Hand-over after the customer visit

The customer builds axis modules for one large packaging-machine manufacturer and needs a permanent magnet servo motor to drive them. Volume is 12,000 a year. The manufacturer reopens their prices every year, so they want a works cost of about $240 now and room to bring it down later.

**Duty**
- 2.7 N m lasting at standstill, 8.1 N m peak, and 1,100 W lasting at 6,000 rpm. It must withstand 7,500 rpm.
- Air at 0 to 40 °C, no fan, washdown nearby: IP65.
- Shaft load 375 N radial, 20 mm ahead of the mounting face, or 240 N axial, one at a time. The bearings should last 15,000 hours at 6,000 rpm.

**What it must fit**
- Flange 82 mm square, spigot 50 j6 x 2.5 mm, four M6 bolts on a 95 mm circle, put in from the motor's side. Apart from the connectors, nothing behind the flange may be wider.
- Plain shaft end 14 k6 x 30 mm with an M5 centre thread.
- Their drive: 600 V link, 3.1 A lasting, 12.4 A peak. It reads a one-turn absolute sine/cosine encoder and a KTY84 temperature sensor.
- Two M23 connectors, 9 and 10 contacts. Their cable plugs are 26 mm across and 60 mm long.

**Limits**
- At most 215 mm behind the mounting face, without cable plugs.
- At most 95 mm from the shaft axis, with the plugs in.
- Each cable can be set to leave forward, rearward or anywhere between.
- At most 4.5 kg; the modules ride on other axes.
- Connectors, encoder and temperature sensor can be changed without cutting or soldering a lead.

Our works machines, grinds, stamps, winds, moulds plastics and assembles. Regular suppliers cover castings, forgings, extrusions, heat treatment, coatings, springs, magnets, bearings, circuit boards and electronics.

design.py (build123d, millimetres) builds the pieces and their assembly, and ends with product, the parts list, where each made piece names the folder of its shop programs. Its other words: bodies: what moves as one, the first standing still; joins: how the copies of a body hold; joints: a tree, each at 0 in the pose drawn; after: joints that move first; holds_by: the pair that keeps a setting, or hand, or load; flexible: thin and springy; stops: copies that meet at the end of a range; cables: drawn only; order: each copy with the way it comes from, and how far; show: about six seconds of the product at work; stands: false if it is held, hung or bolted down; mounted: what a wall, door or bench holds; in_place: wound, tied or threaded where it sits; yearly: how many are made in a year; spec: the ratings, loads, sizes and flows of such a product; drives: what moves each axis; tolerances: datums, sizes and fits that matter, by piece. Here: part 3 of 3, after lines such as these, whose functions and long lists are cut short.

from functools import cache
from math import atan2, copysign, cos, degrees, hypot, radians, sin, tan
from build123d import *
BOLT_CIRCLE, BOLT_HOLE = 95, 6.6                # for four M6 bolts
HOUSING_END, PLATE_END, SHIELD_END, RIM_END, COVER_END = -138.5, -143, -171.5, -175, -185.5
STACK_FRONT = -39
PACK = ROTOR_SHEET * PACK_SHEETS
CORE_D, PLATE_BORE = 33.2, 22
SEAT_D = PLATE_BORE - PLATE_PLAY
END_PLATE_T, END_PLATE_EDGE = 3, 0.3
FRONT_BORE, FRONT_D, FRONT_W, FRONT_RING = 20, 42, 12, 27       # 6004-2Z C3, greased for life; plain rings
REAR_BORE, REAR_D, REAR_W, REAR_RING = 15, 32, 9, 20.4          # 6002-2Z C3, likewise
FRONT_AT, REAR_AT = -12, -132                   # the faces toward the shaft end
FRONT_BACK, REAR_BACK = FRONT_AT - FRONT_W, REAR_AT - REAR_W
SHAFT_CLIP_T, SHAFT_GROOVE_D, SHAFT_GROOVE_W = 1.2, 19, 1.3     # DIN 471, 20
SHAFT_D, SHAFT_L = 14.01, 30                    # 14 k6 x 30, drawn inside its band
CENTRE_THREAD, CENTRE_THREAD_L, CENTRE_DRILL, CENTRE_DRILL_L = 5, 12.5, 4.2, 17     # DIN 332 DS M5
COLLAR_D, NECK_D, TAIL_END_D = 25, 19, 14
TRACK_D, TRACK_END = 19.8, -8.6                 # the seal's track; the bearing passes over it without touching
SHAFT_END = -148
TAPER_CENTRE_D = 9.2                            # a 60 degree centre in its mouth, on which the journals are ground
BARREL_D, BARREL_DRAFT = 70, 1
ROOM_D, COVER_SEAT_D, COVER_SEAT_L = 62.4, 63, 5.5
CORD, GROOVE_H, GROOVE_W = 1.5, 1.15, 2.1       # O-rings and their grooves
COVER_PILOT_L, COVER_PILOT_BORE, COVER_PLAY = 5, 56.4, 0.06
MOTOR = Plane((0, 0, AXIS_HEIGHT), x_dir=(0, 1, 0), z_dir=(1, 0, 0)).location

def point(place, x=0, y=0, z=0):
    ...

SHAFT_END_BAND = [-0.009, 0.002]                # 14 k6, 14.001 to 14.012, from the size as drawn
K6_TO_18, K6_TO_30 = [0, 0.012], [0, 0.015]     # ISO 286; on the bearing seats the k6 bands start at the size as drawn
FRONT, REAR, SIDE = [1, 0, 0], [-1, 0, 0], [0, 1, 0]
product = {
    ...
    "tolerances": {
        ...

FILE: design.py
        "Encoder cover": {"general": "ISO 2768-mK", "datums": [[(COVER_SEAT_D + BARREL_D) / 4, 0, SHIELD_END], [(COVER_SEAT_D - COVER_PLAY) / 2, 0, SHIELD_END + 1]], "features": [
            {"at": [(COVER_SEAT_D - COVER_PLAY) / 2, 0, SHIELD_END + 1], "size": "h8", "ra": 1.6},
            {"at": [(COVER_SEAT_D - COVER_PLAY) / 2 - GROOVE_H, 0, SHIELD_END + COVER_PILOT_L / 2], "size": "h9", "ra": 1.6}]},
        "Rotor end plate": {"general": "ISO 2768-mK", "features": [{"at": [PLATE_BORE / 2, 0, END_PLATE_T / 2], "size": "H7"}]},
        "Shaft": {"general": "ISO 2768-mK", "datums": [[(FRONT_BORE + COLLAR_D) / 4, 0, FRONT_BACK], [FRONT_BORE / 2, 0, FRONT_AT - FRONT_W / 2]], "features": [
            {"at": [SHAFT_D / 2, 0, SHAFT_L / 2], "size": SHAFT_END_BAND, "position": 0.03, "ra": 0.8},
            {"at": [TRACK_D / 2, 0, TRACK_END / 2], "size": "h8", "position": 0.02, "ra": 0.4},
            {"at": [(SHAFT_GROOVE_D + FRONT_BORE) / 4, 0, FRONT_AT + SHAFT_GROOVE_W], "place": 0.03},
            {"at": [FRONT_BORE / 2, 0, FRONT_AT - FRONT_W / 2], "size": K6_TO_30, "ra": 0.4},
            {"at": [0, SEAT_D / 2, STACK_FRONT - PACK], "size": "h6", "position": 0.02, "ra": 0.8},
            {"at": [(REAR_BORE + NECK_D) / 4, 0, REAR_AT], "place": 0.05},
            {"at": [REAR_BORE / 2, 0, REAR_AT - REAR_W / 2], "size": K6_TO_18, "position": 0.01, "ra": 0.4},
            # From this face a 1:3 plug gauge holds the taper's depth to 0.05, bearing on 80% of it; the journals are ground on the centre that is bored with it
            {"at": [(TAPER_CENTRE_D + TAIL_END_D) / 4, 0, SHAFT_END], "place": 0.05}]}},
    # The length is over shaft and cover; turned rearward, the sockets stand 10 beyond it
    "spec": {
        "size": [215.5, 125.4, 82], "grams": 3600, "volts": 600, "watts": 1100, "ip": 65, "rpm": 7500, "celsius": [0, 40],
        "mates": [["Housing-1", f"PCD {BOLT_CIRCLE}"], ["Shaft-1", f"M{CENTRE_THREAD}"]],
        "loads": [{"on": "Shaft-1", "newtons": 375, "way": [0, 0, -1], "at": point(MOTOR, z=20)},
                  {"on": "Shaft-1", "newtons": 240, "way": REAR, "at": point(MOTOR, z=SHAFT_L)},
                  {"joint": "shaft", "newton_metres": 8.1}]},
}
